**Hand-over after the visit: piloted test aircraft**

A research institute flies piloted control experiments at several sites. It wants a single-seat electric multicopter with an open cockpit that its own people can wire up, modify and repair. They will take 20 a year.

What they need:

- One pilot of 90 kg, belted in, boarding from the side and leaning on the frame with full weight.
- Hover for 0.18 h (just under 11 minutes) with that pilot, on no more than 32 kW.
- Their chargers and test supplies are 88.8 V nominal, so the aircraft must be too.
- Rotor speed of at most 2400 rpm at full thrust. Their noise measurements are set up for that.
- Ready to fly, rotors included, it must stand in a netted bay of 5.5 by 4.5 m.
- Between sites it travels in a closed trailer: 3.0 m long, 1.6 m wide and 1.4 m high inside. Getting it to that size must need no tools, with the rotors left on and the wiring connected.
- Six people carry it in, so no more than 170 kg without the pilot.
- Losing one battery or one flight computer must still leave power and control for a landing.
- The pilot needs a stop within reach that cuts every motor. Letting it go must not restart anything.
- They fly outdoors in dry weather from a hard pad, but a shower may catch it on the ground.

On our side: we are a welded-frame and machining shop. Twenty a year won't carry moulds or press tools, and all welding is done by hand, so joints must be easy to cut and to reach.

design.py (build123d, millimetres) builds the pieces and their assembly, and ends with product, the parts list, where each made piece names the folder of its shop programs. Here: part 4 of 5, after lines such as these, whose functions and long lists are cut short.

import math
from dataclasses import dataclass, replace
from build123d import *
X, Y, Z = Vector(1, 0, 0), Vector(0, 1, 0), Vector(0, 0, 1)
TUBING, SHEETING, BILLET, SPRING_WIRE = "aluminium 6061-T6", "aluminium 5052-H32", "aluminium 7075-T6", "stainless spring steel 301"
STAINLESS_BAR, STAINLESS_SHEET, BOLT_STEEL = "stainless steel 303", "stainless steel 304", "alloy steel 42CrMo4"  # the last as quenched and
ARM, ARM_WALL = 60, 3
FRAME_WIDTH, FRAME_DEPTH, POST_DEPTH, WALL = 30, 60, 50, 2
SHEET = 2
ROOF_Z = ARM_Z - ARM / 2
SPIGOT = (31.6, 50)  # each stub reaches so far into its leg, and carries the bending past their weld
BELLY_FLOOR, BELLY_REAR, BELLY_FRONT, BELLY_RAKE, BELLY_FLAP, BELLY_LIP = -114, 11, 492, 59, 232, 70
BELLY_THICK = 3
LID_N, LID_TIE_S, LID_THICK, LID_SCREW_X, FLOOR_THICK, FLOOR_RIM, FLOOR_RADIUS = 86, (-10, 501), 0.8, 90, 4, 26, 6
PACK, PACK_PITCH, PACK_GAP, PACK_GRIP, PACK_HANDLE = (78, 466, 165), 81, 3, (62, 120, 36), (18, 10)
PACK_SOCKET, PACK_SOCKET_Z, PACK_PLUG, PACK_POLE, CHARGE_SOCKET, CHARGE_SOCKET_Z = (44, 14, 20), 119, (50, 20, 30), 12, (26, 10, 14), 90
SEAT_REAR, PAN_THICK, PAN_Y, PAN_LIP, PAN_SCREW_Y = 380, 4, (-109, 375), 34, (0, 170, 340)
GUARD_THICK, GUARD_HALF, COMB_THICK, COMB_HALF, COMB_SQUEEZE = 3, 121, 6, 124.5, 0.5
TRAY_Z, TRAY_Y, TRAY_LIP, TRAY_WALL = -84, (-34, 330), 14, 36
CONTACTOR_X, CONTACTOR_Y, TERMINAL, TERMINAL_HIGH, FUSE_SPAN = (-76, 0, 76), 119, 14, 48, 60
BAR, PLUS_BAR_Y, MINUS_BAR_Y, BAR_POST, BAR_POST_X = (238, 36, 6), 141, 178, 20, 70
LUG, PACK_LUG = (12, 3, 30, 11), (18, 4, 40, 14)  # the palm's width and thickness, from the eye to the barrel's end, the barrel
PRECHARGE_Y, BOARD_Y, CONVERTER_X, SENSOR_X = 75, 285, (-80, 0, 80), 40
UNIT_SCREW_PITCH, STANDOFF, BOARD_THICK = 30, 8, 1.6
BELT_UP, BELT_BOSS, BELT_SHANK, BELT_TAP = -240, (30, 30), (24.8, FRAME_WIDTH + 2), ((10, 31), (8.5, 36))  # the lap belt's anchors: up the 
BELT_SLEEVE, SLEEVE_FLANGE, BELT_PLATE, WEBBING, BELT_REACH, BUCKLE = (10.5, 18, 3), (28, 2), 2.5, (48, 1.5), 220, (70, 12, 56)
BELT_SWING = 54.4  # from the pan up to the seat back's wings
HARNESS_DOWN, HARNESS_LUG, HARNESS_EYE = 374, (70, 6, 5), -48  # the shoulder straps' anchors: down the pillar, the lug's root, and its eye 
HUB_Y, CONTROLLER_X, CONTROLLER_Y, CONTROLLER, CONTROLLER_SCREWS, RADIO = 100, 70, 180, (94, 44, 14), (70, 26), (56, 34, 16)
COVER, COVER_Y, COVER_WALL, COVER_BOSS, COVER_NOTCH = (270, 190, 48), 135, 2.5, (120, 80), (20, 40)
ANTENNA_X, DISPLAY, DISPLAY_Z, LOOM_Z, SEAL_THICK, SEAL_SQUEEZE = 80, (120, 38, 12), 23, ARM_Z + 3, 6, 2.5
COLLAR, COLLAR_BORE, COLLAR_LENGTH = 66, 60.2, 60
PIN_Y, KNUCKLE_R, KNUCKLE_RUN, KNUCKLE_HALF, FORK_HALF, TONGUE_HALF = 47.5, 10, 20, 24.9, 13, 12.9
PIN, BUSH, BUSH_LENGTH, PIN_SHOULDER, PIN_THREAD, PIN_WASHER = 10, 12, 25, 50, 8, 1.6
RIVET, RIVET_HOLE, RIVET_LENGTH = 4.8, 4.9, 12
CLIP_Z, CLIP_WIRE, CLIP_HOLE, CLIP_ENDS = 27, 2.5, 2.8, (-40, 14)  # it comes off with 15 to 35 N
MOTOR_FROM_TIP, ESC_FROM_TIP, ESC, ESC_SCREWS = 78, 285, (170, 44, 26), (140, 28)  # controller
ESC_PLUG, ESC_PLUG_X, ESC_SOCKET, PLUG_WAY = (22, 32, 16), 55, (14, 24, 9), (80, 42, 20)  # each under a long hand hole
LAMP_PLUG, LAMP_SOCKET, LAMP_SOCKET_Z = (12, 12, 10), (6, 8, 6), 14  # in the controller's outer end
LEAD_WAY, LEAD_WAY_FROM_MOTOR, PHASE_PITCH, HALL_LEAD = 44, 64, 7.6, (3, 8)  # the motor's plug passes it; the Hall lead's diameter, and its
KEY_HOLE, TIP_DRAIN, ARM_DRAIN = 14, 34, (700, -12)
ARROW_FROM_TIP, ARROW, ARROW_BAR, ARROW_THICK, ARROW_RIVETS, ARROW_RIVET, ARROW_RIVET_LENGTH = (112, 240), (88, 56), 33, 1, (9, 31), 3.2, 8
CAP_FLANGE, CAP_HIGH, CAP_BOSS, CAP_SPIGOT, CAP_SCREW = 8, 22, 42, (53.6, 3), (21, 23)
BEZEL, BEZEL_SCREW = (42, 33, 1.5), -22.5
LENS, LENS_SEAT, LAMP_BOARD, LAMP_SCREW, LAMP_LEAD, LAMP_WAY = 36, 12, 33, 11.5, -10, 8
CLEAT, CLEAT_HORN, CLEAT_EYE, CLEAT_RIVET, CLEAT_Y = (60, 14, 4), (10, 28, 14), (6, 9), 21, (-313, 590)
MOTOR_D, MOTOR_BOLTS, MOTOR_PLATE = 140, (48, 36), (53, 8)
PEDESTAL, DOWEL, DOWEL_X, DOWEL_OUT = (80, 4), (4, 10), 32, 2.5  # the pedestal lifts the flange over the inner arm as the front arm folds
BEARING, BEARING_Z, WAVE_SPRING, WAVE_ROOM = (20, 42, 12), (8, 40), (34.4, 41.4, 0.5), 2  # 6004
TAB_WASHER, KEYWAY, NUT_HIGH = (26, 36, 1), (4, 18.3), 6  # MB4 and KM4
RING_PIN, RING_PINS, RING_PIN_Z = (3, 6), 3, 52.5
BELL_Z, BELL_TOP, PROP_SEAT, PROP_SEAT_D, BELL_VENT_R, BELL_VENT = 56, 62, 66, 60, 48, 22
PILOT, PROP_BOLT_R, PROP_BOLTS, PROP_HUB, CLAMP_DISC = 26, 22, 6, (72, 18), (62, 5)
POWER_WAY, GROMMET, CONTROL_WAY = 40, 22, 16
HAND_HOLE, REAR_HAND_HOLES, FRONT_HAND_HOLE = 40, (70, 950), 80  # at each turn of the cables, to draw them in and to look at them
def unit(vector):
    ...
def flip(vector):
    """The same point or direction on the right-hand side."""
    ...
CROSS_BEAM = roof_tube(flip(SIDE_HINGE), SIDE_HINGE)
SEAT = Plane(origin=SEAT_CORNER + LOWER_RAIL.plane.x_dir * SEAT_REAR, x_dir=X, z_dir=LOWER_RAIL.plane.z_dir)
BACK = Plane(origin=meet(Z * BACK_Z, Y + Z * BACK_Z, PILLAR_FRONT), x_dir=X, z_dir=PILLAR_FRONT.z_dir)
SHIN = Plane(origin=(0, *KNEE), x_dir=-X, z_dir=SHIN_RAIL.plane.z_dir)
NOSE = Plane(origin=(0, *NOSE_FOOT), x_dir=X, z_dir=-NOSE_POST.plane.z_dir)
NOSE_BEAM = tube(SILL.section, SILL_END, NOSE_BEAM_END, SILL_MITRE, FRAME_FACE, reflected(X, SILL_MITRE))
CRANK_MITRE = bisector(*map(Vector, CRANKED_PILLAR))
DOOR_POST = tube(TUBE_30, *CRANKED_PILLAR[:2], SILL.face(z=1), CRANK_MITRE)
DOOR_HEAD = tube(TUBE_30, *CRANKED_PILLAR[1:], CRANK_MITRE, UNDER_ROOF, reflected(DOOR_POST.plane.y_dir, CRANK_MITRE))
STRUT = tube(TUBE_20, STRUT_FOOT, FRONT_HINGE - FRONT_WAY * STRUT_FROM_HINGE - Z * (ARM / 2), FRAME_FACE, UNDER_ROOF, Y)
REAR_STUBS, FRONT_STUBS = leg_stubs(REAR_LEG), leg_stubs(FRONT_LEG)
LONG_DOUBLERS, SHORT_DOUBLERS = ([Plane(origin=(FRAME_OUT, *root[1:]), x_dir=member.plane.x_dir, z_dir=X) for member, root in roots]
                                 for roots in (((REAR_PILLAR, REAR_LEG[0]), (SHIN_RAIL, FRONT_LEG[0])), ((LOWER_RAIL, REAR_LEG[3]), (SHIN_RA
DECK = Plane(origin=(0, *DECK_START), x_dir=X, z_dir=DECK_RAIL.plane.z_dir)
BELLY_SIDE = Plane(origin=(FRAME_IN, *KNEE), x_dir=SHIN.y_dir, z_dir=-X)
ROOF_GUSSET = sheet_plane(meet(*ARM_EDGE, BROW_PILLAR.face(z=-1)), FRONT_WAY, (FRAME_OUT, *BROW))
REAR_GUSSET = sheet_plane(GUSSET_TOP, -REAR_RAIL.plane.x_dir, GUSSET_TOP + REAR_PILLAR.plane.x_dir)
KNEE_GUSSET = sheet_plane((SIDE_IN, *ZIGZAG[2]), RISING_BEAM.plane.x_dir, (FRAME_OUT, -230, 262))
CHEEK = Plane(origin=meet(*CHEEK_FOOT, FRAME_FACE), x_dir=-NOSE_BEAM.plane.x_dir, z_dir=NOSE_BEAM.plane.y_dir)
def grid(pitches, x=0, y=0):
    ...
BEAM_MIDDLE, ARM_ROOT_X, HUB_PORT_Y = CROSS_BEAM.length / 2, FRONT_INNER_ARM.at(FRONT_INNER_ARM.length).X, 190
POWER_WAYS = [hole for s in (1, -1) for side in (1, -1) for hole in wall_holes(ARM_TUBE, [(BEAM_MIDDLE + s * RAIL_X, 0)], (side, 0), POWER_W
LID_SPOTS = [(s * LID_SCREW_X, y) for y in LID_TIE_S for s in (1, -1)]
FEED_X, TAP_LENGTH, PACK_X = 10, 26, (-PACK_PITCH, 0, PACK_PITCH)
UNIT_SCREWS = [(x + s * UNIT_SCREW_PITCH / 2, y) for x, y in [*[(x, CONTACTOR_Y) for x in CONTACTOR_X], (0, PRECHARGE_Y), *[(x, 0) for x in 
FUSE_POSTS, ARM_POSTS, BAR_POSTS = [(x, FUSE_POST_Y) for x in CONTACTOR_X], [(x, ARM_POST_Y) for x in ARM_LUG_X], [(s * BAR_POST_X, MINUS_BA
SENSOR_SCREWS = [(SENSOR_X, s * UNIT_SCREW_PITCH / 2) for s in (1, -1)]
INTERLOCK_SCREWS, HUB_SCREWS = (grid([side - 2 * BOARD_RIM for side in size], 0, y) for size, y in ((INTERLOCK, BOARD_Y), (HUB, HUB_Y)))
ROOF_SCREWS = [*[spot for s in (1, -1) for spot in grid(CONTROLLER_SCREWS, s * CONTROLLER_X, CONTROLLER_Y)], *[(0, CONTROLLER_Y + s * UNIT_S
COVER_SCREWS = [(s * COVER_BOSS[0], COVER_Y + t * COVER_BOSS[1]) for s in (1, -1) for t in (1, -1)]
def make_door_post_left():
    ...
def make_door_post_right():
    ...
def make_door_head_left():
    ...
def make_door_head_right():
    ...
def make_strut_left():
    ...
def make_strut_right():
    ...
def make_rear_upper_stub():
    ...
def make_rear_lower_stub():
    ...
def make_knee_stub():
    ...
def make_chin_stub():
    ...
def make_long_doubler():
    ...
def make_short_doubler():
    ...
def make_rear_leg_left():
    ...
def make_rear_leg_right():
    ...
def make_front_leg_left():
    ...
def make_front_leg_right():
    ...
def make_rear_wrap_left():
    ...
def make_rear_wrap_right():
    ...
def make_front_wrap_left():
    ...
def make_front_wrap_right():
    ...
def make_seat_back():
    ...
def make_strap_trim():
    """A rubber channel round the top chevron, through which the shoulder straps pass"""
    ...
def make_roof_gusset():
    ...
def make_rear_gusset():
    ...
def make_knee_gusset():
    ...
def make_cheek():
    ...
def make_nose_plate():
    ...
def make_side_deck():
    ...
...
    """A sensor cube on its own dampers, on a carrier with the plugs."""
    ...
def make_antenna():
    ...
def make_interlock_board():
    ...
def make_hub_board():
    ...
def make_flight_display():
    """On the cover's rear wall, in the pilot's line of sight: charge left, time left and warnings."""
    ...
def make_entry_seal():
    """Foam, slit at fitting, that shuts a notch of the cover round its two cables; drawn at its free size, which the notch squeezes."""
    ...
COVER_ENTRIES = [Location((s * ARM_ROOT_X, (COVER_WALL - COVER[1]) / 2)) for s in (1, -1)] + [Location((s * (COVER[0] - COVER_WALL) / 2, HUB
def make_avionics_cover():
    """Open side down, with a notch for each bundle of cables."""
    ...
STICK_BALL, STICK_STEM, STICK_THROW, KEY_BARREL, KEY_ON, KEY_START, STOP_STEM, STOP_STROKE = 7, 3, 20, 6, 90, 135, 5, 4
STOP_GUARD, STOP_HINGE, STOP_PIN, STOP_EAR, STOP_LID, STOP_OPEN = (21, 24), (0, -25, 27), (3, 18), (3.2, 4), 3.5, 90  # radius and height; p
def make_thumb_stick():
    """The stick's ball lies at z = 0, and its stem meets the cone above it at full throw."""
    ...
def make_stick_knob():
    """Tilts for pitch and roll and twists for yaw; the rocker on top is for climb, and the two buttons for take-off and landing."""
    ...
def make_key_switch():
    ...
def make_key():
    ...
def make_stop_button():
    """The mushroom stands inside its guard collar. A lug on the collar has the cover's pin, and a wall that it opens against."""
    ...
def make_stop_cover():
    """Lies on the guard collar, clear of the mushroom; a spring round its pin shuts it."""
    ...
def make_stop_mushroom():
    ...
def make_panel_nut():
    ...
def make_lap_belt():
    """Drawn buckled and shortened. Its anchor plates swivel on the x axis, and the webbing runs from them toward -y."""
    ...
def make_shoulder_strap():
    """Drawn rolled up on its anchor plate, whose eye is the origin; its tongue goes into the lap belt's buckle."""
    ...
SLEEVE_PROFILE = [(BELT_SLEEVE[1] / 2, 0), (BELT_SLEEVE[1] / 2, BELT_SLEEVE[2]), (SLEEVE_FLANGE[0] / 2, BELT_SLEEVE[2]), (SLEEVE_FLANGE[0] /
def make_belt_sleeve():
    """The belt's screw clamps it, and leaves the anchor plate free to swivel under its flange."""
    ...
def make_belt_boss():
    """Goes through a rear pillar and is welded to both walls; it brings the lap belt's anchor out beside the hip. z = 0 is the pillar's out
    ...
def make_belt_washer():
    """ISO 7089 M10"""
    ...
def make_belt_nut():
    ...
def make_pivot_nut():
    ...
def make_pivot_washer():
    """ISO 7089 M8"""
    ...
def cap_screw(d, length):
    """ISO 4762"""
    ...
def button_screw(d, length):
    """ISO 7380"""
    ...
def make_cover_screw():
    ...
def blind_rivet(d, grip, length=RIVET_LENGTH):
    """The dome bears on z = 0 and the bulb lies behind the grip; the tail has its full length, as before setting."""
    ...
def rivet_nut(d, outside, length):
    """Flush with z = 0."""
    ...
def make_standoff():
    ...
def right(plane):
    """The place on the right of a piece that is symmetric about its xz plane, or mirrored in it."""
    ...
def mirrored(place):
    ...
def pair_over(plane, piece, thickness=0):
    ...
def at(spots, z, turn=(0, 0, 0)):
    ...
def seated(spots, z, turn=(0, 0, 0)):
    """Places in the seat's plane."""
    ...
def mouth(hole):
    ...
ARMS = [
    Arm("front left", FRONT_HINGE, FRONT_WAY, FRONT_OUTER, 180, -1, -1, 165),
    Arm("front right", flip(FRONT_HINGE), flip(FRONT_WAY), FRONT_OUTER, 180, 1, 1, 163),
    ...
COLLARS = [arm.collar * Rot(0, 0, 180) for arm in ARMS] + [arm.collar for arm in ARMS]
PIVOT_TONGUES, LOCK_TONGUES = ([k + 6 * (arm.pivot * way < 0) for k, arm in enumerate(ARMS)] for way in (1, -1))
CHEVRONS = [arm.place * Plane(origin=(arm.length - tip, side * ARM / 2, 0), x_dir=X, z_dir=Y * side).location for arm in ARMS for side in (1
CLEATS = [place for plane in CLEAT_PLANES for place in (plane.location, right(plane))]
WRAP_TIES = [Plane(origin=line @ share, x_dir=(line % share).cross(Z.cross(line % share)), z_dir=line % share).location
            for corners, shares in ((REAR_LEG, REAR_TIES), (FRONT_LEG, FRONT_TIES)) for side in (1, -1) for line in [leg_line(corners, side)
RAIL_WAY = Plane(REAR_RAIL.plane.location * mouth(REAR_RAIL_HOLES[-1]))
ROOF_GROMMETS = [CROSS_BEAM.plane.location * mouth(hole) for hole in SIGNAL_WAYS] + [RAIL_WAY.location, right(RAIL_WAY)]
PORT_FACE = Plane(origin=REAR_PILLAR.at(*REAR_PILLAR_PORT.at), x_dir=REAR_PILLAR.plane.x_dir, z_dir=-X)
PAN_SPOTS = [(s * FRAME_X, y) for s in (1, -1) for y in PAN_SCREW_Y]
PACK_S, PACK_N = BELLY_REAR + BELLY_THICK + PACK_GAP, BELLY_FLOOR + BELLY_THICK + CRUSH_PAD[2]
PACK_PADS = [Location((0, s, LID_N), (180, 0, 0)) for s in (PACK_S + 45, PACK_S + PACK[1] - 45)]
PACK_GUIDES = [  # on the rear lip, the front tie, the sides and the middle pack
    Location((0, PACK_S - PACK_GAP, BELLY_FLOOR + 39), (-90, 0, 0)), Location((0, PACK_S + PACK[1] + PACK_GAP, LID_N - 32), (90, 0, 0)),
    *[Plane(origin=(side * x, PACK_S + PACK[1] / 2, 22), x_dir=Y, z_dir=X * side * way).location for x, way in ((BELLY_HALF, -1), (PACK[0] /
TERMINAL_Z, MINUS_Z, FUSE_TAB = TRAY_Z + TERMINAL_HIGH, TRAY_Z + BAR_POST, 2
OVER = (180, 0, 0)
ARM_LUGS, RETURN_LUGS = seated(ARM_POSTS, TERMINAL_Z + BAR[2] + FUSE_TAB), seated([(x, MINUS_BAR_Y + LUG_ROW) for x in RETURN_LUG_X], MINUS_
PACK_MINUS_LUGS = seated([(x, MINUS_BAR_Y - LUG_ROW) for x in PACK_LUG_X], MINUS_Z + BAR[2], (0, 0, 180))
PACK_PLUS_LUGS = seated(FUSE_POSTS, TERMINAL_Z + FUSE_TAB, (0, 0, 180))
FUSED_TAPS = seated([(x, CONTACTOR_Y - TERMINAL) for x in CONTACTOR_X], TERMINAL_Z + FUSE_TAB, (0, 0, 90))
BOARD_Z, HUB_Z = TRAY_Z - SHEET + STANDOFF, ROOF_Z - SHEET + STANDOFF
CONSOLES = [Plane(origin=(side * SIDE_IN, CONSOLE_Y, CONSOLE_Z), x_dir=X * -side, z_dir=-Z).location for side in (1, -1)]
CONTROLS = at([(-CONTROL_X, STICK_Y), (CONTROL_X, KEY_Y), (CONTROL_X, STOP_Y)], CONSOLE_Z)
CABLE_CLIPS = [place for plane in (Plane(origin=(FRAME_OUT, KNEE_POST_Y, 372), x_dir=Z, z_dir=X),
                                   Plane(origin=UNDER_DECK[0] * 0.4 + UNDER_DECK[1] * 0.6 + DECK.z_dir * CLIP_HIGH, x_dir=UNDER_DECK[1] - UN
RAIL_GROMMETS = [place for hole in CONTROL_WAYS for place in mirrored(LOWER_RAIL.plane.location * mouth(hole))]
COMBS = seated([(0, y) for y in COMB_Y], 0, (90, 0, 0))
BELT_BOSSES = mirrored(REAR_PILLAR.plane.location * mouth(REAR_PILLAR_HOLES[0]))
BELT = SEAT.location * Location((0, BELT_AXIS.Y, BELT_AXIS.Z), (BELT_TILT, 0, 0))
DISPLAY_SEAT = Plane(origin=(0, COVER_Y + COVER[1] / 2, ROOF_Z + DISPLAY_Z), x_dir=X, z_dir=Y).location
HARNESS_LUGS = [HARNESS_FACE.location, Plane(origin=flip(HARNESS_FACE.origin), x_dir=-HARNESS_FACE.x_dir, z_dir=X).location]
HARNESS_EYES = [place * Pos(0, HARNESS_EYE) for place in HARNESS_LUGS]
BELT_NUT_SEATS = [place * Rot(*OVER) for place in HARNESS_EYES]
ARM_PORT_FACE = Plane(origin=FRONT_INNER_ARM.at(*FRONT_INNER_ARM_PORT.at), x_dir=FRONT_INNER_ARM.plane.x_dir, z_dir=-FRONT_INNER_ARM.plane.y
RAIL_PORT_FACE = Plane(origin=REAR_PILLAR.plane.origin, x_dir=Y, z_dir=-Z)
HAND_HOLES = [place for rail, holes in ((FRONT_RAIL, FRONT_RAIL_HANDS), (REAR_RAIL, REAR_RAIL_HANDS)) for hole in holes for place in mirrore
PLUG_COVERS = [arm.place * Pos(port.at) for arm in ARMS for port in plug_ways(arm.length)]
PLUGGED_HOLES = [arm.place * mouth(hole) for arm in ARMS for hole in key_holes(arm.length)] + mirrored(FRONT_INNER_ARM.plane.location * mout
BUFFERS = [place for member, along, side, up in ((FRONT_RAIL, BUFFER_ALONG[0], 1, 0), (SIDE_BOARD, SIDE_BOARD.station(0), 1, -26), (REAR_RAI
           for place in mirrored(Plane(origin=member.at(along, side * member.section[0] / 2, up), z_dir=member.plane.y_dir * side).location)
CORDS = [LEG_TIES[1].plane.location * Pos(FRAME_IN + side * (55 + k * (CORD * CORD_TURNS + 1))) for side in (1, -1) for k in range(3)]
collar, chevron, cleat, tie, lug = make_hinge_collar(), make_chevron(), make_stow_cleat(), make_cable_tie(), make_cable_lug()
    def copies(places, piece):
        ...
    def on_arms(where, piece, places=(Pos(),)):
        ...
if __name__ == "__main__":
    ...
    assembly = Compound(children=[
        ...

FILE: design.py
        DOOR_POST.plane.location * make_door_post_left(),  # Door post left-1
        right(DOOR_POST.plane) * make_door_post_right(),  # Door post right-1
        DOOR_HEAD.plane.location * make_door_head_left(),  # Door head left-1
        right(DOOR_HEAD.plane) * make_door_head_right(),  # Door head right-1
        STRUT.plane.location * make_strut_left(),  # Strut left-1
        right(STRUT.plane) * make_strut_right(),  # Strut right-1
        *copies([place for plane in LONG_DOUBLERS for place in mirrored(plane.location)], make_long_doubler()),  # Long doubler
        *copies([place for plane in SHORT_DOUBLERS for place in mirrored(plane.location)], make_short_doubler()),  # Short doubler
        *copies(HARNESS_LUGS, make_harness_lug()),  # Harness lug
        *copies(BELT_BOSSES, make_belt_boss()),  # Belt boss
        *pair_over(REAR_STUBS[0].plane, make_rear_upper_stub()),  # Rear upper stub
        *pair_over(REAR_STUBS[1].plane, make_rear_lower_stub()),  # Rear lower stub
        *pair_over(FRONT_STUBS[0].plane, make_knee_stub()),  # Knee stub
        *pair_over(FRONT_STUBS[1].plane, make_chin_stub()),  # Chin stub
        make_rear_leg_left(),  # Rear leg left-1
        make_rear_leg_right(),  # Rear leg right-1
        make_front_leg_left(),  # Front leg left-1
        make_front_leg_right(),  # Front leg right-1
        make_rear_wrap_left(),  # Rear wrap left-1
        make_rear_wrap_right(),  # Rear wrap right-1
        make_front_wrap_left(),  # Front wrap left-1
        make_front_wrap_right(),  # Front wrap right-1
        *copies(WRAP_TIES, tie),  # Cable tie
        BACK.location * make_seat_back(),  # Seat back-1
        BACK.location * make_strap_trim(),  # Strap trim-1
        *pair_over(ROOF_GUSSET.offset(-SHEET), make_roof_gusset(), SHEET),  # Roof gusset
        *pair_over(REAR_GUSSET, make_rear_gusset(), SHEET),  # Rear gusset
        *pair_over(KNEE_GUSSET, make_knee_gusset(), SHEET),  # Knee gusset
        *pair_over(CHEEK, make_cheek(), SHEET),  # Cheek
        NOSE.offset(-SHEET).location * make_nose_plate(),  # Nose plate-1
        *pair_over(DECK, make_side_deck(), SHEET),  # Side deck
        CONSOLES[0] * make_side_shelf(),  # Side shelf-1
        CONSOLES[1] * make_console_shelf(),  # Console shelf-1
        *pair_over(BELLY_SIDE, make_belly_side(), SHEET),  # Belly side
        SHIN.offset(BELLY_FLOOR).location * make_belly_floor(),  # Belly floor-1
        SEAT.offset(TRAY_Z - SHEET).location * make_power_tray(),  # Power tray-1
        Pos(0, 0, ROOF_Z - SHEET) * make_roof_tray(),  # Roof tray-1
        *copies(CLEATS, cleat),  # Stow cleat

        *copies([place * Pos(s * CLEAT_RIVET, 0, CLEAT[2]) for place in CLEATS for s in (1, -1)], blind_rivet(RIVET, CLEAT[2] + ARM_WALL)),  # Cleat rivet
        *copies(COLLARS, collar),  # Hinge collar
        *copies([COLLARS[k] * Pos(0, -PIN_Y) for k in PIVOT_TONGUES], make_hinge_bush()),  # Hinge bush
        *copies([COLLARS[k] * Pos(0, -PIN_Y) for k in LOCK_TONGUES], make_lock_bush()),  # Lock bush
        *copies([place * mouth(hole) for place in COLLARS for hole in collar_rivet_holes()], blind_rivet(RIVET, (COLLAR - ARM) / 2 + ARM_WALL)),  # Collar rivet
        *copies(COLLARS, make_hinge_liner()),  # Hinge liner
        *on_arms("pin", make_pivot_screw()),  # Pivot screw
        *on_arms("pin", make_pivot_washer(), [Pos(0, 0, PIVOT_END)]),  # Pivot washer
        *on_arms("pin", make_pivot_nut(), [Pos(0, 0, PIVOT_END + PIN_WASHER)]),  # Pivot nut
        *copies(BUFFERS, make_fold_buffer()),  # Fold buffer
        *copies(CORDS, make_stow_cord()),  # Stow cord
        *on_arms("lock", make_lock_bolt()),  # Lock bolt
        *on_arms("lock", make_lock_clip(), [Pos(0, 0, CLIP_Z)]),  # Lock clip
        *copies([arm.place for arm in ARMS[:2]], make_front_outer_arm()),  # Front outer arm
        *copies([arm.place for arm in ARMS[2:4]], make_side_outer_arm()),  # Side outer arm
        *copies([arm.place for arm in ARMS[4:]], make_rear_outer_arm()),  # Rear outer arm
        *copies(CHEVRONS, chevron),  # Chevron
        *copies([place * Pos(-back, 0, ARROW_THICK) for place in CHEVRONS for back in ARROW_RIVETS], blind_rivet(ARROW_RIVET, ARROW_THICK + ARM_WALL, ARROW_RIVET_LENGTH)),  # Chevron rivet
        *on_arms("controller", make_motor_controller()),  # Motor controller
        *on_arms("controller", button_screw(4, 10), at(grid(ESC_SCREWS), -ARM_WALL, OVER)),  # Controller screw
        *on_arms("controller", make_controller_plug(), [Pos(-ESC_PLUG_X, 0, ESC[2])]),  # Supply plug
        *on_arms("controller", make_controller_plug(), [Pos(ESC_PLUG_X, 0, ESC[2])]),  # Motor plug
        *on_arms("controller", make_lamp_plug(), [Pos(ESC[0] / 2, 0, LAMP_SOCKET_Z)]),  # Lamp plug
        *copies(PLUG_COVERS, make_plug_cover()),  # Plug cover
        *copies(HAND_HOLES, blind_grommet(HAND_HOLE, 1.5)),  # Hand hole cover
        *copies(PLUGGED_HOLES, blind_grommet(KEY_HOLE, 1)),  # Hole plug
        *on_arms("pad", make_motor_plate(), [Pos(0, 0, -ARM_WALL - MOTOR_PLATE[1])]),  # Motor plate
        *on_arms("pad", cap_screw(8, 25), at(grid(MOTOR_BOLTS), -ARM_WALL - MOTOR_PLATE[1], OVER)),  # Motor screw
        *on_arms("pad", make_lead_grommet(), [Pos(-LEAD_WAY_FROM_MOTOR, 0)]),  # Lead grommet
        *copies(ROOF_GROMMETS, grommet(GROMMET, ARM_WALL)),  # Grommet
        *copies([CROSS_BEAM.plane.location * mouth(hole) for hole in POWER_WAYS], grommet(POWER_WAY, ARM_WALL, 2)),  # Beam grommet
        *copies(RAIL_GROMMETS, grommet(CONTROL_WAY, WALL)),  # Rail grommet
        *copies(CABLE_CLIPS, make_cable_clip()),  # Cable clip
        *copies([PORT_FACE.location, right(PORT_FACE)], make_port_trim()),  # Port trim
        *copies(mirrored(ARM_PORT_FACE.location), make_arm_trim()),  # Arm trim
        *copies(mirrored(RAIL_PORT_FACE.location), make_rail_trim()),  # Rail trim
        COMBS[0] * make_pack_comb(),  # Pack comb-1
        COMBS[1] * make_arm_comb(),  # Arm comb-1
        *on_arms("motor", make_motor_base()),  # Motor base
        *on_arms("pad", make_motor_dowel(), [Pos(hole.at[0], 0, -DOWEL_OUT) for hole in DOWEL_HOLES]),  # Motor dowel
        *on_arms("motor", make_ring_pin(), [mouth(STATOR_PIN_HOLE) * Pos(0, 0, -STATOR_PIN_HOLE.depth)]),  # Stator pin
        *on_arms("motor", make_wave_spring(), [Pos(0, 0, BEARING_Z[1] - WAVE_ROOM)]),  # Wave spring
        *on_arms("motor", make_stator()),  # Stator
        *on_arms("motor", make_bearing_outer(), [Pos(0, 0, z) for z in BEARING_Z]),  # Bearing outer ring
        *on_arms("rotor", make_bearing_inner(), [Pos(0, 0, z) for z in BEARING_Z]),  # Bearing inner ring
        *on_arms("rotor", make_bearing_spacer(), [Pos(0, 0, BEARING_Z[0] + BEARING[2])]),  # Bearing spacer
        *on_arms("rotor", make_magnet_ring()),  # Magnet ring
        *on_arms("rotor", make_motor_bell()),  # Motor bell
        *on_arms("rotor", make_ring_pin(), [mouth(hole) * Pos(0, 0, -RING_PIN[1]) for hole in RING_PIN_HOLES]),  # Ring pin
        *on_arms("rotor", make_motor_shaft()),  # Motor shaft
        *on_arms("rotor", make_tab_washer(), [Pos(0, 0, NUT_Z + NUT_HIGH)]),  # Tab washer
        *on_arms("rotor", make_lock_nut(), [Pos(0, 0, NUT_Z)]),  # Shaft lock nut
        *copies([arm.rotor * Pos(0, 0, PROP_SEAT) for arm in ARMS if arm.hand > 0], make_propeller_ccw()),  # Propeller CCW
        *copies([arm.rotor * Pos(0, 0, PROP_SEAT) for arm in ARMS if arm.hand < 0], make_propeller_cw()),  # Propeller CW
        *on_arms("rotor", make_clamp_disc(), [Pos(0, 0, PROP_SEAT + PROP_HUB[1])]),  # Clamp disc
        *on_arms("rotor", cap_screw(6, 35), at(polar(PROP_BOLT_R, PROP_BOLTS), PROP_SEAT + PROP_HUB[1] + CLAMP_DISC[1])),  # Clamp screw
        *on_arms("cap", make_tip_cap()),  # Tip cap
        *on_arms("cap", cap_screw(4, 20), at([(s * CAP_SCREW[0], CAP_SCREW[1]) for s in (1, -1)], CAP_FLANGE)),  # Cap screw
        *on_arms("cap", make_lamp_grommet(), [Pos(0, LAMP_LEAD, -CAP_SPIGOT[1])]),  # Lamp grommet
        *on_arms("cap", make_lamp_board(), [Pos(0, 0, LENS_SEAT)]),  # Lamp board
        *on_arms("cap", button_screw(3, 8), at([(s * LAMP_SCREW, 0) for s in (1, -1)], LENS_SEAT + BOARD_THICK)),  # Lamp screw
        *on_arms("cap", make_lens(), [Pos(0, 0, LENS_SEAT)]),  # Lens
        *on_arms("cap", make_lens_bezel(), [Pos(0, 0, CAP_HIGH)]),  # Lens bezel
        *on_arms("cap", button_screw(3, 8), [Pos(0, BEZEL_SCREW, CAP_HIGH + BEZEL[2])]),  # Bezel screw
        *copies([SHIN.location * Pos(x, PACK_S, PACK_N) for x in PACK_X], make_battery_pack()),  # Battery pack
        *copies([SHIN.location * Pos(x, PACK_S, PACK_N + PACK_SOCKET_Z) for x in PACK_X], make_pack_plug()),  # Pack plug
        *copies([SHIN.location * Pos(x, PACK_S + PACK[1] / 2, BELLY_FLOOR + BELLY_THICK) for x in PACK_X], make_crush_pad()),  # Crush pad
        *copies([SHIN.location * place for place in PACK_GUIDES], make_pack_guide()),  # Pack guide
        *copies([SHIN.location * place for place in PACK_PADS], make_pack_pad()),  # Pack pad
        SHIN.offset(LID_N).location * make_fire_lid(),  # Fire lid-1
        SHIN.offset(LID_N + LID_THICK).location * make_foot_floor(),  # Foot floor-1
        SEAT.location * make_seat_pan(),  # Seat pan-1
        SEAT.offset(-GUARD_THICK).location * make_bus_guard(),  # Bus guard-1
        *copies([SHIN.location * place for place in at(LID_SPOTS, LID_N)] + seated(PAN_SPOTS, 0), rivet_nut(5, 7, 12)),  # Rivet nut
        *copies([SHIN.location * place for place in at(LID_SPOTS, LID_N + LID_THICK + FLOOR_THICK)] + seated(PAN_SPOTS, PAN_THICK), button_screw(5, 16)),  # Panel screw
        BELT * make_lap_belt(),  # Lap belt-1
        *copies([place * Pos(0, 0, BELT_BOSS[1]) for place in BELT_BOSSES], make_belt_sleeve()),  # Belt sleeve
        *copies([place * Pos(0, 0, BELT_BOSS[1] + SLEEVE_PROFILE[-1][1]) for place in BELT_BOSSES], button_screw(10, 30)),  # Belt screw
        *copies([place * Pos(0, 0, HARNESS_LUG[2]) for place in HARNESS_EYES], make_shoulder_strap()),  # Shoulder strap
        *copies([place * Pos(0, 0, HARNESS_LUG[2] + BELT_PLATE) for place in HARNESS_EYES], button_screw(10, 25)),  # Harness screw
        *copies(BELT_NUT_SEATS, make_belt_washer()),  # Belt washer
        *copies([place * Pos(0, 0, 2) for place in BELT_NUT_SEATS], make_belt_nut()),  # Belt nut
        *copies(seated([(x, CONTACTOR_Y) for x in CONTACTOR_X], TRAY_Z), make_contactor()),  # Contactor
        *copies(seated(FUSE_POSTS, TRAY_Z), make_fuse_post()),  # Fuse post
        *copies(seated(ARM_POSTS, TRAY_Z), make_arm_post()),  # Arm post
        *copies(seated(BAR_POSTS, TRAY_Z), make_bar_post()),  # Bar post
        *copies(seated([(x, y + FUSE_SPAN / 2) for x, y in FUSE_POSTS], TERMINAL_Z), make_pack_fuse()),  # Pack fuse
        *copies(seated([(x, y - FUSE_SPAN / 2) for x, y in ARM_POSTS], TERMINAL_Z + BAR[2]), make_arm_fuse()),  # Arm fuse
        SEAT.location * Pos(0, PLUS_BAR_Y, TERMINAL_Z) * make_plus_bar(),  # Plus bus bar-1
        SEAT.location * Pos(0, MINUS_BAR_Y, MINUS_Z) * make_minus_bar(),  # Minus bus bar-1
        *copies(RETURN_LUGS + ARM_LUGS, lug),  # Cable lug
        *copies(PACK_MINUS_LUGS + PACK_PLUS_LUGS, make_pack_lug()),  # Pack lug
        *copies(FUSED_TAPS, make_fused_tap()),  # Fused tap
        *copies(seated(ARM_POSTS + BAR_POSTS, TRAY_Z - SHEET, OVER) + [place * Pos(0, 0, LUG[1]) for place in RETURN_LUGS] + [place * Pos(0, -FUSE_SPAN) for place in ARM_LUGS], button_screw(6, 10)),  # Lug screw
        *copies(seated(BAR_POSTS, MINUS_Z + BAR[2]) + [place * Pos(0, 0, LUG[1]) for place in ARM_LUGS], button_screw(6, 12)),  # Terminal screw
        *copies(seated(FUSE_POSTS, TRAY_Z - SHEET, OVER) + [place * Pos(0, 0, 1) for place in FUSED_TAPS] + [place * Pos(0, 0, PACK_LUG[1]) for place in PACK_MINUS_LUGS], button_screw(8, 12)),  # Post screw
        *copies(seated([(x, CONTACTOR_Y + TERMINAL) for x in CONTACTOR_X], TERMINAL_Z + BAR[2]) + [place * Pos(0, 0, PACK_LUG[1]) for place in PACK_PLUS_LUGS], button_screw(8, 16)),  # Pack screw
        SEAT.location * Pos(0, PRECHARGE_Y, TRAY_Z) * make_precharge_unit(),  # Precharge unit-1
        *copies(seated([(x, 0) for x in CONVERTER_X], TRAY_Z), make_converter()),  # Converter
        SEAT.location * Location((SENSOR_X, 0, TRAY_Z - SHEET), (180, 0, 90)) * make_height_sensor(),  # Height sensor-1
        *copies(at([(s * CONTROLLER_X, CONTROLLER_Y) for s in (1, -1)], ROOF_Z), make_flight_controller()),  # Flight controller
        Location((0, CONTROLLER_Y, ROOF_Z), (0, 0, 90)) * make_radio(),  # Radio-1
        *copies(seated(UNIT_SCREWS, TRAY_Z - SHEET, OVER) + at(ROOF_SCREWS, ROOF_Z - SHEET, OVER) + seated(SENSOR_SCREWS, TRAY_Z)
                + [DISPLAY_SEAT * place for place in at([(s * UNIT_SCREW_PITCH / 2, 0) for s in (1, -1)], -COVER_WALL, OVER)], button_screw(4, 8)),  # Unit screw
        SEAT.location * Pos(0, BOARD_Y, BOARD_Z) * make_interlock_board(),  # Interlock board-1
        Pos(0, HUB_Y, HUB_Z) * make_hub_board(),  # Hub board-1
        *copies(seated(INTERLOCK_SCREWS, TRAY_Z - SHEET) + at(HUB_SCREWS, ROOF_Z - SHEET), make_standoff()),  # Standoff
        *copies(seated(INTERLOCK_SCREWS, BOARD_Z + BOARD_THICK) + at(HUB_SCREWS, HUB_Z + BOARD_THICK), button_screw(3, 8)),  # Board screw
        Pos(0, COVER_Y, ROOF_Z) * make_avionics_cover(),  # Avionics cover-1
        *copies([Pos(0, COVER_Y, ROOF_Z) * place * Location((0, SEAL_THICK / 2), (90, 0, 0)) for place in COVER_ENTRIES], make_entry_seal()),  # Entry seal
        DISPLAY_SEAT * make_flight_display(),  # Flight display-1
        *copies(at(COVER_SCREWS, ROOF_Z - SHEET, OVER), make_cover_screw()),  # Cover screw
        *copies(at([(ANTENNA_X, COVER_Y), (-ANTENNA_X, COVER_Y)], ROOF_Z + COVER[2]), make_antenna()),  # GNSS antenna
        CONTROLS[0] * make_thumb_stick(),  # Thumb stick-1
        CONTROLS[0] * make_stick_knob(),  # Stick knob-1
        CONTROLS[1] * make_key_switch(),  # Key switch-1
        CONTROLS[1] * make_key(),  # Key-1
        CONTROLS[2] * make_stop_button(),  # Stop button-1
        CONTROLS[2] * make_stop_mushroom(),  # Stop mushroom-1
        CONTROLS[2] * make_stop_cover(),  # Stop cover-1
        *copies([place * Pos(0, 0, -SHEET - 5) for place in CONTROLS], make_panel_nut()),  # Panel nut
    ])

    WHITE, BLUE, BLACK = "#ecebe8 paint", "#1f4fa8 anodised", "#17181a anodised"
    HANDED = ["Lower rail", "Seat post", "Brow pillar", "Rear pillar", "Rear rail", "Sill", "Nose beam", "Mid pillar", "Door post", "Door head", "Strut", "Rear leg", "Front leg"]
    PAIRED = ["Shin rail", "Chin rail", "Nose post", "Front pillar", "Knee post", "Deck rail", "Front inner arm", "Rear inner arm", "Front rail", "Side board",
              "Falling beam", "Rising beam", "Rear upper stub", "Rear lower stub", "Knee stub", "Chin stub"]
    SINGLE = ["Head hoop", "Belt boss", "Leg tie", "Long doubler", "Short doubler", "Harness lug", "Flat tie", "Lid tie", "Cross beam", "Roof tie", "Front outer arm", "Side outer arm", "Rear outer arm"]
    PANELS = ["Seat back", "Roof gusset", "Rear gusset", "Knee gusset", "Cheek", "Nose plate", "Side deck", "Side shelf", "Console shelf", "Belly side", "Belly floor", "Power tray", "Roof tray", "Seat pan"]
    RING = ["Rear pillar", "Lower rail", "Shin rail", "Chin rail", "Nose post", "Front pillar", "Brow pillar"]
    ZIGZAG_BEAMS = ["Side board", "Falling beam", "Rising beam", "Sill", "Nose beam"]
    SIDES = (0, 1)

    def made(name, material, finish, **more):
        return {name: {"folder": name.lower().replace(" ", "_"), "material": material, "finish": finish, **more}}

    def bought(name, finish, material, grams, *threads, **more):
        return {"bought": name, "finish": finish, "material": material, "grams": grams, **({"threads": list(threads)} if threads else {}), **more}

    def thread(d, pitch, a, b, male=False):
        return {"male": male, "d": d, "pitch": pitch, "from": list(a), "to": list(b)}

    def base_taps(spots=((-UNIT_SCREW_PITCH / 2, 0), (UNIT_SCREW_PITCH / 2, 0))):
        return [thread(4, 0.7, (x, y, 0), (x, y, 8)) for x, y in spots]

    def post(high, d=6, pitch=1):
        return bought(f"bus bar insulator M{d} x {high}", "red plastic", "bakelite", high * 0.7, thread(d, pitch, (0, 0, 0), (0, 0, 1.5 * d)), thread(d, pitch, (0, 0, high), (0, 0, high - 1.5 * d)))

    def control(name, *parts):
        """A bought control's parts with their finishes, the fixed one first."""
        fixed, *moving = parts
        return {fixed[0]: bought(name, fixed[1], "PA6-GF30", 45, thread(22, 1, (0, 0, -SHEET), (0, 0, -12), True)), **{part: bought(name, finish, "PA6-GF30", 10) for part, finish in moving}}

    def one(name, side=0):
        """The copy of a welded piece on the left (0) or the right (1)."""
        return name if name[-1].isdigit() else f"{name} {('left', 'right')[side]}-1" if name in HANDED + ["Rear wrap", "Front wrap"] else f"{name}-{side + 1}"

    def some(name, first, count=1):
        return [f"{name}-{first + k + 1}" for k in range(count)]

    def put(names, way, travel, **more):
        return {"put": [names] if isinstance(names, str) else names, "from": [round(v, 3) for v in unit(way)], "travel": travel, **more}

    def lowered(names, lift=420):
        """Brought in through the pilot's doorway and let down, square to the seat."""
        return {"put": names, "path": [SEAT.z_dir * lift, X * 800]}

    def both(name, way, travel):
        return [put(one(name, side), flip(way) if side else way, travel) for side in SIDES]

    def between(member):
        """The way out for a tube that is fitted between two faces."""
        return member.plane.from_local_coords(member.ends[0] + member.ends[1]) - member.plane.origin

    def outer_tube(k):
        return f"{('Front', 'Side', 'Rear')[k // 2]} outer arm-{k % 2 + 1}"

    def inner_tube(k):
        return (f"Front inner arm-{k % 2 + 1}", "Cross beam-1", f"Rear inner arm-{k % 2 + 1}")[k // 2]

    def propeller_of(k):
        return f"Propeller {'CCW' if ARMS[k].hand > 0 else 'CW'}-{k // 2 + 1}"

    def of_arm(k, **counts):
        return [copy for name, count in counts.items() for copy in some(name.replace("_", " "), k * count, count)]

    # TIG seams on each side
    seams = [*zip(RING, RING[1:]), *zip(ZIGZAG_BEAMS, ZIGZAG_BEAMS[1:]), ("Knee post", "Lower rail"), ("Knee post", "Deck rail"), ("Deck rail", "Chin rail"), ("Seat post", "Leg tie-1"), ("Seat post", "Leg tie-2"),
             ("Seat post", "Seat back-1"), ("Head hoop-1", "Rear pillar"), ("Belt boss", "Rear pillar"),
             ("Leg tie-1", "Lower rail"), ("Leg tie-2", "Rear pillar"), ("Harness lug", "Rear pillar"), ("Flat tie-1", "Nose post"), ("Flat tie-2", "Front pillar"), ("Lid tie-1", "Belly side"), ("Lid tie-2", "Belly side"),
             ("Belly side", "Shin rail"), ("Belly side", "Deck rail"), ("Belly floor-1", "Belly side"), ("Nose plate-1", "Nose post"), ("Power tray-1", "Lower rail"),
             ("Front inner arm", "Cross beam-1"), ("Front rail", "Cross beam-1"), ("Front rail", "Front inner arm"), ("Rear rail", "Cross beam-1"), ("Rear inner arm", "Rear rail"), ("Roof tie-1", "Rear rail"),
             ("Roof tray-1", "Rear rail"), ("Rear rail", "Rear pillar"), ("Front inner arm", "Brow pillar"), ("Seat back-1", "Rear pillar"), ("Side board", "Seat back-1"), ("Side deck", "Deck rail"),
             ("Falling beam", "Side deck"), ("Nose beam", "Nose post"), ("Mid pillar", "Rising beam"), ("Mid pillar", "Cross beam-1"), ("Door post", "Sill"), ("Door head", "Door post"),
             ("Door head", "Front inner arm"), ("Strut", "Front pillar"), ("Strut", "Front inner arm"), ("Roof gusset", "Front inner arm"), ("Roof gusset", "Brow pillar"), ("Rear gusset", "Rear pillar"),
             ("Rear gusset", "Rear rail"), ("Knee gusset", "Rising beam"), ("Knee gusset", "Shin rail"), ("Cheek", "Nose beam"), ("Cheek", "Nose post"),
             ("Rear leg", "Rear upper stub"), ("Rear leg", "Rear lower stub"), ("Front leg", "Knee stub"), ("Front leg", "Chin stub")]
    joins = [[one(a, side), one(b, side), "weld"] for a, b in seams for side in SIDES]
    joins += [[shelf, one("Side board", side), "weld"] for side, shelf in enumerate(("Side shelf-1", "Console shelf-1"))]
    joins += [["Nose plate-1", "Flat tie-1", "weld"], ["Roof tray-1", "Cross beam-1", "weld"], ["Head hoop-1", "Seat back-1", "weld"]]
    roots = (("Long doubler", 1, "Rear pillar", "Rear upper stub"), ("Long doubler", 3, "Shin rail", "Knee stub"), ("Short doubler", 1, "Lower rail", "Rear lower stub"), ("Short doubler", 3, "Shin rail", "Chin stub"))
    joins += [[f"{doubler}-{first + side}", one(other, side), "weld"] for doubler, first, *others in roots for other in others for side in SIDES]
    wraps = [(one(f"{end} wrap", side), one(f"{end} leg", side)) for end in ("Rear", "Front") for side in SIDES]
    joins += [[f"Cable tie-{k + 1}", wraps[k // 3][0], "tie"] for k in range(12)]
    bush_in = {k: f"{name}-{n + 1}" for name, tongues in (("Hinge bush", PIVOT_TONGUES), ("Lock bush", LOCK_TONGUES)) for n, k in enumerate(tongues)}
    joins += [[bush_in[k], f"Hinge collar-{k + 1}", "press"] for k in range(12)]
    joins += [[f"Rivet nut-{k + 1}", f"Lid tie-{k // 2 + 1}" if k < 4 else one("Lower rail", (k - 4) // 3), "crimp"] for k in range(10)]
    joins += [[f"GNSS antenna-{k}", "Avionics cover-1", "glue"] for k in (1, 2)] + [["Bus guard-1", "Seat pan-1", "glue"]]  # on 1 mm foam tape, which gives with heat and isn't drawn
    joins += [[f"Pack plug-{k}", f"Battery pack-{k}", "press"] for k in (1, 2, 3)]  # held by its sprung contacts and its own latch
    joins += [[comb, "Power tray-1", "glue"] for comb in ("Pack comb-1", "Arm comb-1")] + [[f"Cable clip-{k + 1}", one(("Knee post", "Side deck")[k // 2], k % 2), "glue"] for k in range(4)]
    joins += [[f"Standoff-{k + 1}", ("Power tray-1", "Roof tray-1")[k // 4], "press"] for k in range(8)]
    joins += [[f"Pack guide-{k + 1}", under, "glue"] for k, under in enumerate(["Belly floor-1", "Lid tie-2", "Belly side-1", "Belly side-2"] + ["Battery pack-2"] * 2)]
    joins += [[pad, under, "glue"] for name, count, under in (("Crush pad", 3, "Belly floor-1"), ("Pack pad", 2, "Fire lid-1"), ("Entry seal", 4, "Roof tray-1")) for pad in some(name, 0, count)]
    joins += [[f"Fold buffer-{k + 1}", one(("Front rail", "Side board", "Rear rail")[k // 2], k % 2), "glue"] for k in range(6)] + [[cord, "Leg tie-2", "tie"] for cord in some("Stow cord", 0, 6)]
    joins += [[one("Rail trim", side), one("Rear rail", side), "glue"] for side in SIDES]
    joins += [[f"Hinge liner-{k + 1}", inner_tube(k) if k < 6 else outer_tube(k - 6), "glue"] for k in range(12)]
    # Tube ends are dressed to their collars, which are wet-set in sealant. The rivets are blind rivets, pulled and not peened
    joins += [[rivet, tube_under, "stake"] for k in range(12) for tube_under in [inner_tube(k) if k < 6 else outer_tube(k - 6)] for rivet in some("Collar rivet", 12 * k, 12)]
    joins += [[rivet, outer_tube(k), "stake"] for k in range(6) for rivet in some("Chevron rivet", 8 * k, 8)]
    joins += [[f"Cleat rivet-{k + 1}", one(("Front rail", "Rear rail")[k // 4], k // 2 % 2), "stake"] for k in range(8)]

    # The weldment
    order = [{"put": [one("Lower rail")]}]
    side_frame = ["Shin rail", "Chin rail", "Nose post", "Front pillar", "Brow pillar", "Rear pillar", "Knee post", "Deck rail"]
    order += [put(one(name), X, 40) for name in side_frame]
    order += [put(name, -X, 270) for name in ("Belly side-1", "Leg tie-1", "Leg tie-2", "Flat tie-1", "Flat tie-2", "Lid tie-1", "Lid tie-2", "Belly floor-1", "Nose plate-1", "Power tray-1", "Belly side-2")]
    order += [put(one(name, 1), -X, 40) for name in ["Lower rail", *side_frame]]
    order += [*both("Seat post", BACK.z_dir, 60), put("Seat back-1", BACK.z_dir, 120), put("Head hoop-1", -BACK.z_dir, 80), *both("Belt boss", X, 40), *both("Side deck", DECK.z_dir, 60)]
    order += [step for name in ZIGZAG_BEAMS[:4] for step in both(name, X, 60)] + both("Nose beam", between(NOSE_BEAM), 80)
    order += [put(["Side shelf-1", "Console shelf-1"], Z, 60), *both("Knee gusset", (1, 0, -1), 60), *both("Cheek", CHEEK.z_dir, 40)]
    order += [{"group": "roof", "steps": [{"put": ["Cross beam-1"]}, *[step for name in ("Front inner arm", "Front rail", "Rear rail", "Rear inner arm") for step in both(name, Z, 70)],
                                          put("Roof tie-1", Z, 70), put("Roof tray-1", -Z, 20)]}, put("@roof", Z, 120)]
    order += [*both("Mid pillar", X, 120), *both("Door post", X, 60), *both("Door head", CRANK_MITRE.z_dir.cross(Z) * -1, 60), *both("Strut", -Y, 160), *both("Roof gusset", -ROOF_GUSSET.z_dir, 60), *both("Rear gusset", X, 80)]
    order += [put(f"{doubler}-{first + side}", (X, -X)[side], 30) for doubler, first, *others in roots for side in SIDES] + both("Harness lug", -X, 30)
    for leg, names, stubs in (("Rear leg", ("Rear upper stub", "Rear lower stub"), REAR_STUBS), ("Front leg", ("Knee stub", "Chin stub"), FRONT_STUBS)):
        for side, hand in enumerate((Vector, flip)):
            fitted = [put(one(name, side), hand(-member.plane.x_dir), SPIGOT[1] + 10) for name, member in zip(names, stubs)]
            order += [{"group": f"{leg.lower()} {side + 1}", "steps": [{"put": [one(leg, side)]}, *fitted]}, put(f"@{leg.lower()} {side + 1}", hand(X), 100)]

    # After painting: feet, cleats, inserts and the inner hinge halves
    order += [{"put": [foam], "in_place": "wound"} for foam, leg in wraps] + [{"put": some("Cable tie", 0, 12), "in_place": "tied"}]
    for k, place in enumerate(CLEATS):
        order += [put(f"Stow cleat-{k + 1}", Plane(place).z_dir, 30), put(some("Cleat rivet", 2 * k, 2), Plane(place).z_dir, 20)]
    order += [put(some("Rivet nut", 0, 4), SHIN.z_dir, 20), lowered(some("Rivet nut", 4, 6)), put(some("Standoff", 0, 4), -SEAT.z_dir, 15), put(some("Standoff", 4, 4), -Z, 15)]
    order += [put(some("Grommet", 0, 2), Y, 80), put(some("Grommet", 2, 2), Y, 20), put("Grommet-5", RAIL_WAY.z_dir, 20), put("Grommet-6", flip(RAIL_WAY.z_dir), 20)]
    order += [{"put": [f"Beam grommet-{k + 1}"], "path": [[0, -25 * way.at[1] / (ARM / 2), 0], [math.copysign(200, way.at[0] - BEAM_MIDDLE), 0, 0]]} for k, way in enumerate(POWER_WAYS)]
    order += [{"put": some("Arm trim", 0, 2) + some("Rail trim", 0, 2), "in_place": "threaded"}, {"put": some("Stow cord", 0, 6), "in_place": "wound"}]
    order += [put(f"Fold buffer-{k + 1}", Plane(place).z_dir, 15) for k, place in enumerate(BUFFERS)]
    order += [put(f"{name}-{k + 1}", Plane(place).z_dir, 20) for name, places in (("Rail grommet", RAIL_GROMMETS), ("Cable clip", CABLE_CLIPS)) for k, place in enumerate(places)]
    order += [*both("Port trim", -X, 20), put("Strap trim-1", BACK.z_dir, 20), put(["Pack comb-1", "Arm comb-1"], SEAT.z_dir, 100)]

    def collar_steps(k):
        plane = Plane(COLLARS[k])
        faces = ((plane.y_dir, 0, 2), (-plane.y_dir, 2, 2), (plane.z_dir, 4, 4), (-plane.z_dir, 8, 4))
        return [put(f"Hinge collar-{k + 1}", -plane.x_dir, 90), put(bush_in[k], -plane.z_dir, 60), *[put(some("Collar rivet", 12 * k + first, count), way, 20) for way, first, count in faces],
                put(f"Hinge liner-{k + 1}", -plane.x_dir, 70)]

    bodies, joints, stops, drives = {"airframe": []}, [], [], []
    FOLD, CLIP_PULL, UNLOCKED, TO_LEAD_WAY = (181.45, 104.45, 148.7), 24, 64, ESC_FROM_TIP - MOTOR_FROM_TIP - LEAD_WAY_FROM_MOTOR
    for k, arm in enumerate(ARMS):
        n, across, pins = k + 1, Z.cross(arm.way), -arm.pin_way
        outer, rotor, lock = f"{arm.name} arm", f"{arm.name} rotor", f"{arm.name} lock"
        clip, fork = f"{arm.name} clip", "airframe" if arm.pivot > 0 else outer
        bodies[outer] = [outer_tube(k), f"Hinge collar-{n + 6}", f"Hinge liner-{n + 6}", bush_in[k + 6], *some("Collar rivet", 12 * (k + 6), 12), *of_arm(k, Pivot_screw=1, Pivot_washer=1, Pivot_nut=1) * (arm.pivot > 0), *of_arm(
            k, Chevron=4, Chevron_rivet=8, Motor_controller=1, Controller_screw=4, Supply_plug=1, Motor_plug=1, Lamp_plug=1, Plug_cover=2, Hole_plug=4, Motor_plate=1, Motor_screw=4, Lead_grommet=1, Motor_base=1, Motor_dowel=2,
            Stator=1, Stator_pin=1, Wave_spring=1, Bearing_outer_ring=2, Tip_cap=1, Cap_screw=2, Lamp_grommet=1, Lamp_board=1, Lamp_screw=2, Lens=1, Lens_bezel=1, Bezel_screw=1)]
        bodies[rotor] = [propeller_of(k), *of_arm(k, Bearing_inner_ring=2, Bearing_spacer=1, Magnet_ring=1, Ring_pin=RING_PINS, Motor_bell=1, Motor_shaft=1, Tab_washer=1, Shaft_lock_nut=1, Clamp_disc=1, Clamp_screw=6)]
        bodies[lock], bodies[clip] = of_arm(k, Lock_bolt=1), of_arm(k, Lock_clip=1)
        lower, upper = ([f"Bearing outer ring-{2 * k + j}", f"Bearing inner ring-{2 * k + j}"] for j in (1, 2))
        joins += [[f"Stator-{n}", f"Motor base-{n}", "glue"], [f"Magnet ring-{n}", f"Motor bell-{n}", "press"], [f"Motor shaft-{n}", f"Motor bell-{n}", "press"]]
        joins += [[f"Lens-{n}", f"Tip cap-{n}", "glue"], [f"Lamp grommet-{n}", f"Tip cap-{n}", "press"]]
        joins += [[lower[0], f"Motor base-{n}", "press"]]  # with retaining compound, as the seat grows when hot
        joins += [[pin, f"Motor bell-{n}", "press"] for pin in of_arm(k, Ring_pin=RING_PINS)] + [[pin, f"Motor base-{n}", "press"] for pin in of_arm(k, Motor_dowel=2, Stator_pin=1)]
        joins += [[end, f"Motor controller-{n}", "press"] for end in of_arm(k, Supply_plug=1, Motor_plug=1, Lamp_plug=1)]  # held by their sprung contacts and their own latches

        # Before an arm folds, its clip and lock bolt come out and the blades are turned out of the way; a side arm is let down by hand. The bolt holds it open, a stow cord folded
        heading = math.degrees(math.atan2(arm.way.Y, arm.way.X))
        after = {clip: CLIP_PULL, lock: UNLOCKED, rotor: round(arm.hand * (heading + 90 - arm.blade) % 180)}
        if not arm.level:
            neighbour = ARMS[2 + k % 2]
            toward = neighbour.motor.position - arm.hinge
            after[f"{neighbour.name} rotor"] = round(neighbour.hand * (math.degrees(math.atan2(toward.Y, toward.X)) + 90 - neighbour.blade) % 180)
        joints += [
            {"name": f"{arm.name} fold", "type": "hinge", "on": "airframe", "moves": outer, "at": arm.pin.position, "axis": arm.pin_way * arm.pivot, "range": [0, FOLD[k // 2]], "after": after,
             "holds_by": [f"Lock bolt-{n}", f"Lock bush-{n}"]},
            {"name": clip, "type": "slide", "on": fork, "moves": clip, "at": (arm.lock * Pos(0, 0, CLIP_Z)).position, "axis": -Plane(arm.lock).x_dir, "range": [0, CLIP_PULL], "comes_out": True},
            {"name": lock, "type": "slide", "on": fork, "moves": lock, "at": arm.lock.position, "axis": pins, "range": [0, UNLOCKED], "after": {clip: CLIP_PULL}, "comes_out": True, "holds_by": "hand"},
            {"name": rotor, "type": "hinge", "on": outer, "moves": rotor, "at": arm.motor.position, "axis": Z * arm.hand}]
        stops += [{"joint": f"{arm.name} fold", "at": 0, "between": [f"Hinge collar-{n + 6}", f"Hinge collar-{n}"]},
                  {"joint": f"{arm.name} fold", "at": FOLD[k // 2], "between": [outer_tube(k) if arm.level else f"Tip cap-{n}", f"Fold buffer-{n}"]},
                  {"joint": lock, "at": 0, "between": [f"Lock bolt-{n}", f"Hinge collar-{n + 6 * (arm.pivot < 0)}"]}]
        drives.append({"joint": rotor, "by": [f"Stator-{n}", f"Magnet ring-{n}"], "rated": 30, "peak": 54, "speed": 2400 * 6, "brake": False})

        order += collar_steps(k) + [
            {"group": f"{arm.name} bell", "steps": [{"put": [f"Motor bell-{n}"]}, put(f"Motor shaft-{n}", Z, 70), put(f"Magnet ring-{n}", -Z, 60),
                                                    *[put(pin, Plane(arm.rotor * mouth(hole)).z_dir, 10) for pin, hole in zip(of_arm(k, Ring_pin=RING_PINS), RING_PIN_HOLES)]]},
            {"group": f"{arm.name} motor", "steps": [
                {"put": [f"Motor base-{n}"]}, put(of_arm(k, Motor_dowel=2), -Z, 15), put(f"Stator pin-{n}", arm.way, 10), put(f"Stator-{n}", Z, 60), put(lower, -Z, 30), put(f"Bearing spacer-{n}", Z, 50),
                put(f"Wave spring-{n}", Z, 30), put(upper, Z, 30), put(f"@{arm.name} bell", Z, 70), put(f"Tab washer-{n}", -Z, 20), put(f"Shaft lock nut-{n}", -Z, 20)]},
            {"group": outer, "steps": [
                {"put": [outer_tube(k)]}, *collar_steps(k + 6),
                *[step for j, way in enumerate((across, -across)) for step in (put(some("Chevron", 4 * k + 2 * j, 2), way, 10), put(some("Chevron rivet", 8 * k + 4 * j, 4), way, 20))],
                put(f"Motor controller-{n}", arm.way, 390), put(of_arm(k, Controller_screw=4), -Z, 20),
                {"group": f"{arm.name} cap", "steps": [{"put": [f"Tip cap-{n}"]}, put(f"Lamp grommet-{n}", -arm.way, 20), put(f"Motor plate-{n}", -arm.way, 20), put(of_arm(k, Cap_screw=2), arm.way, 40),
                                                       put(f"Lamp board-{n}", arm.way, 20), put(of_arm(k, Lamp_screw=2), arm.way, 25), put(f"Lens-{n}", arm.way, 20),
                                                       put(f"Lens bezel-{n}", arm.way, 20), put(f"Bezel screw-{n}", arm.way, 20)]},
                put(f"@{arm.name} cap", arm.way, 130), {"put": [f"Lamp plug-{n}"], "path": [arm.way * (TO_LEAD_WAY - ESC[0] / 2), Z * ARM]},
                {"put": [f"Motor plug-{n}"], "path": [Z * (ESC_SOCKET[2] + 1), arm.way * (TO_LEAD_WAY - ESC_PLUG_X), Z * ARM]},  # on its leads, while the motor is held over the arm
                put(f"Lead grommet-{n}", Z, 20), put(f"@{arm.name} motor", Z, 30), put(of_arm(k, Motor_screw=4), -Z, 80), put(of_arm(k, Hole_plug=4), -Z, 10)]},
            put(f"@{outer}", arm.way, 60), put(f"Pivot screw-{n}", pins, 75), put(f"Pivot washer-{n}", -pins, 20), put(f"Pivot nut-{n}", -pins, 20),
            put(f"Lock bolt-{n}", pins, 70), put(f"Lock clip-{n}", -Plane(arm.lock).x_dir, CLIP_PULL), put(f"Supply plug-{n}", Z, 50)]
    order += [put(f"Hand hole cover-{k + 1}", Plane(place).z_dir, 10) for k, place in enumerate(HAND_HOLES)] + [put(some("Plug cover", 0, 12) + some("Hole plug", 24, 2), Z, 10)]

    # The controls, whose springs and detents are inside them, and the lap belt
    bodies |= {"stick": ["Stick knob-1"], "key": ["Key-1"], "stop": ["Stop mushroom-1"], "stop cover": ["Stop cover-1"], "belt": ["Lap belt-1"]}
    joints += [{"name": "stick", "type": "ball", "on": "airframe", "moves": "stick", "at": CONTROLS[0].position, "axis": Z, "range": [-STICK_THROW, STICK_THROW], "holds_by": ["Stick knob-1", "Thumb stick-1"]},
               {"name": "key", "type": "hinge", "on": "airframe", "moves": "key", "at": CONTROLS[1].position, "axis": Z, "range": [0, KEY_START], "holds_by": ["Key-1", "Key switch-1"]},
               {"name": "stop cover", "type": "hinge", "on": "airframe", "moves": "stop cover", "at": (CONTROLS[2] * Pos(STOP_HINGE)).position, "axis": X, "range": [0, STOP_OPEN], "holds_by": "hand"},
               {"name": "stop", "type": "slide", "on": "airframe", "moves": "stop", "at": CONTROLS[2].position, "axis": -Z, "range": [0, STOP_STROKE], "after": {"stop cover": STOP_OPEN},
                "holds_by": ["Stop mushroom-1", "Stop button-1"]},
               {"name": "belt", "type": "hinge", "on": "airframe", "moves": "belt", "at": BELT.position, "axis": -X, "range": [0, BELT_SWING], "holds_by": "hand"}]
    ends = (("key", KEY_START, ["Key-1", "Key switch-1"]), ("stop", STOP_STROKE, ["Stop mushroom-1", "Stop button-1"]), ("stop cover", STOP_OPEN, ["Stop cover-1", "Stop button-1"]))
    stops += [{"joint": joint, "at": end, "between": between} for joint, far, between in ends for end in (0, far)]
    stops += [{"joint": "belt", "at": end, "between": ["Lap belt-1", seat]} for end, seat in ((0, "Seat pan-1"), (BELT_SWING, "Seat back-1"))]

    # Switchgear, avionics, packs, propellers and seat
    order += [lowered(some("Contactor", 0, 3) + some("Fuse post", 0, 3) + some("Arm post", 0, 6) + some("Bar post", 0, 2) + some("Converter", 0, 3) + ["Precharge unit-1", "Interlock board-1"]),
              put(some("Unit screw", 0, 14) + some("Lug screw", 0, 8) + some("Post screw", 0, 3), -SEAT.z_dir, 20), put("Height sensor-1", -SEAT.z_dir, 30), lowered(some("Unit screw", 24, 2) + some("Board screw", 0, 4)),
              lowered(["Minus bus bar-1"]), lowered(some("Cable lug", 0, 6) + some("Pack lug", 0, 3)), lowered(some("Terminal screw", 0, 2) + some("Lug screw", 8, 6) + some("Post screw", 6, 3)),
              lowered(some("Pack fuse", 0, 3) + ["Plus bus bar-1"]), lowered(some("Fused tap", 0, 3)), lowered(some("Post screw", 3, 3) + some("Pack screw", 0, 3)),
              lowered(some("Arm fuse", 0, 6)), lowered(some("Cable lug", 6, 6) + some("Pack lug", 3, 3)), lowered(some("Lug screw", 14, 6) + some("Terminal screw", 2, 6) + some("Pack screw", 3, 3)),
              put(["Hub board-1", *some("Flight controller", 0, 2), "Radio-1", *some("Entry seal", 0, 4)], Z, 70), put(some("Unit screw", 14, 10), -Z, 20), put(some("Board screw", 4, 4), Z, 60),
              {"group": "cover", "steps": [{"put": ["Avionics cover-1"]}, put("Flight display-1", Y, 20), put(some("Unit screw", 26, 2), -Y, 20)]},
              put("@cover", Z, 70), put(some("Cover screw", 0, 4), -Z, 20), put(some("GNSS antenna", 0, 2), Z, 20),
              *[put(unit_parts, Z, 80) for unit_parts in (["Thumb stick-1", "Stick knob-1"], ["Key switch-1", "Key-1"], ["Stop button-1", "Stop mushroom-1", "Stop cover-1"])], put(some("Panel nut", 0, 3), -Z, 90),
              put(some("Crush pad", 0, 3), SHIN.z_dir, 300), *[put(f"Pack guide-{k + 1}", Plane(SHIN.location * PACK_GUIDES[k]).z_dir * 0.2 + SHIN.z_dir, 250) for k in range(4)],
              {"group": "middle pack", "steps": [{"put": ["Battery pack-2"]}, put("Pack guide-5", X, 10), put("Pack guide-6", -X, 10)]},
              put(["Battery pack-1", "Battery pack-3"], SHIN.z_dir, 300), put("@middle pack", SHIN.z_dir, 300),
              {"group": "lid", "steps": [{"put": ["Fire lid-1"]}, put(some("Pack pad", 0, 2), -SHIN.z_dir, 15)]}, put("@lid", SHIN.z_dir, 150), put("Foot floor-1", SHIN.z_dir, 150), put(some("Panel screw", 0, 4), SHIN.z_dir, 20),
              *both("Shoulder strap", -X, 20), *both("Harness screw", -X, 35), *both("Belt washer", X, 40), *both("Belt nut", X, 40),
              put([propeller_of(k) for k in range(6)], Z, 40), put(some("Clamp disc", 0, 6), Z, 20), put(some("Clamp screw", 0, 36), Z, 40),
              put(some("Pack plug", 0, 3), -SHIN.y_dir, 160),  # the packs are connected with the key off, and the pan then shuts the tray
              {"group": "pan", "steps": [{"put": ["Seat pan-1"]}, put("Bus guard-1", -SEAT.z_dir, 10)]}, lowered(["@pan"], 360), lowered(some("Panel screw", 4, 6)),
              {"put": ["Lap belt-1"], "path": [BACK.z_dir * 110, Z * 330]}, *both("Belt sleeve", X, 20), *both("Belt screw", X, 40)]

    spin, unlocked = {f"{arm.name} rotor": 1440 for arm in ARMS}, {f"{arm.name} lock": UNLOCKED for arm in ARMS}
    unclipped = {f"{arm.name} clip": CLIP_PULL for arm in ARMS}
    stowed = {f"{arm.name} rotor": 1440 + round(arm.hand * (math.degrees(math.atan2(arm.way.Y, arm.way.X)) + 90 * arm.level - arm.blade) % 180) for arm in ARMS}
    pin_thread = thread(PIN_THREAD, 1.25, (0, 0, PIVOT_END + PIN_WASHER), (0, 0, PIVOT_END + 13), True)

    product = {
        "name": "Single-seat manned multicopter with six folding arms",
        "yearly": 20,
        "balances": True,
        "pieces": {
            **{name: piece for tubes in [*[f"{name} {side}" for name in HANDED for side in ("left", "right")], *PAIRED, *SINGLE] for name, piece in made(tubes, TUBING, WHITE).items()},
            **{name: piece for panel in PANELS for name, piece in made(panel, SHEETING, WHITE).items()},
            **made("Fire lid", STAINLESS_SHEET, "stainless steel"),
            **made("Foot floor", SHEETING, WHITE), **made("Hinge collar", BILLET, BLUE), **made("Hinge liner", "ASA", "black plastic"),
            **made("Lock bolt", BOLT_STEEL, "zinc steel"), **made("Lock bush", BOLT_STEEL, "zinc steel"), **made("Lens bezel", SHEETING, "aluminium"),
            **made("Belt sleeve", STAINLESS_BAR, "stainless steel"), **made("Bus guard", "PC V0", "white plastic"),
            **made("Pack comb", "rubber EPDM", "black rubber"), **made("Arm comb", "rubber EPDM", "black rubber"),
            **made("Chevron", SHEETING, BLUE), **made("Stow cleat", TUBING, BLUE), **made("Tip cap", TUBING, BLUE),
            **made("Motor plate", TUBING, "aluminium"), **made("Motor base", TUBING, BLACK), **made("Motor bell", BILLET, BLACK), **made("Clamp disc", BILLET, BLACK),
            **made("Motor shaft", STAINLESS_BAR, "stainless steel", threads=[thread(20, 1, (0, 0, SHAFT_THREAD[0]), (0, 0, SHAFT_THREAD[1]), True)]), **made("Bearing spacer", STAINLESS_BAR, "stainless steel"),
            **made("Plus bus bar", "copper", "copper"), **made("Minus bus bar", "copper", "copper"), **made("Avionics cover", "ASA", "white plastic"),
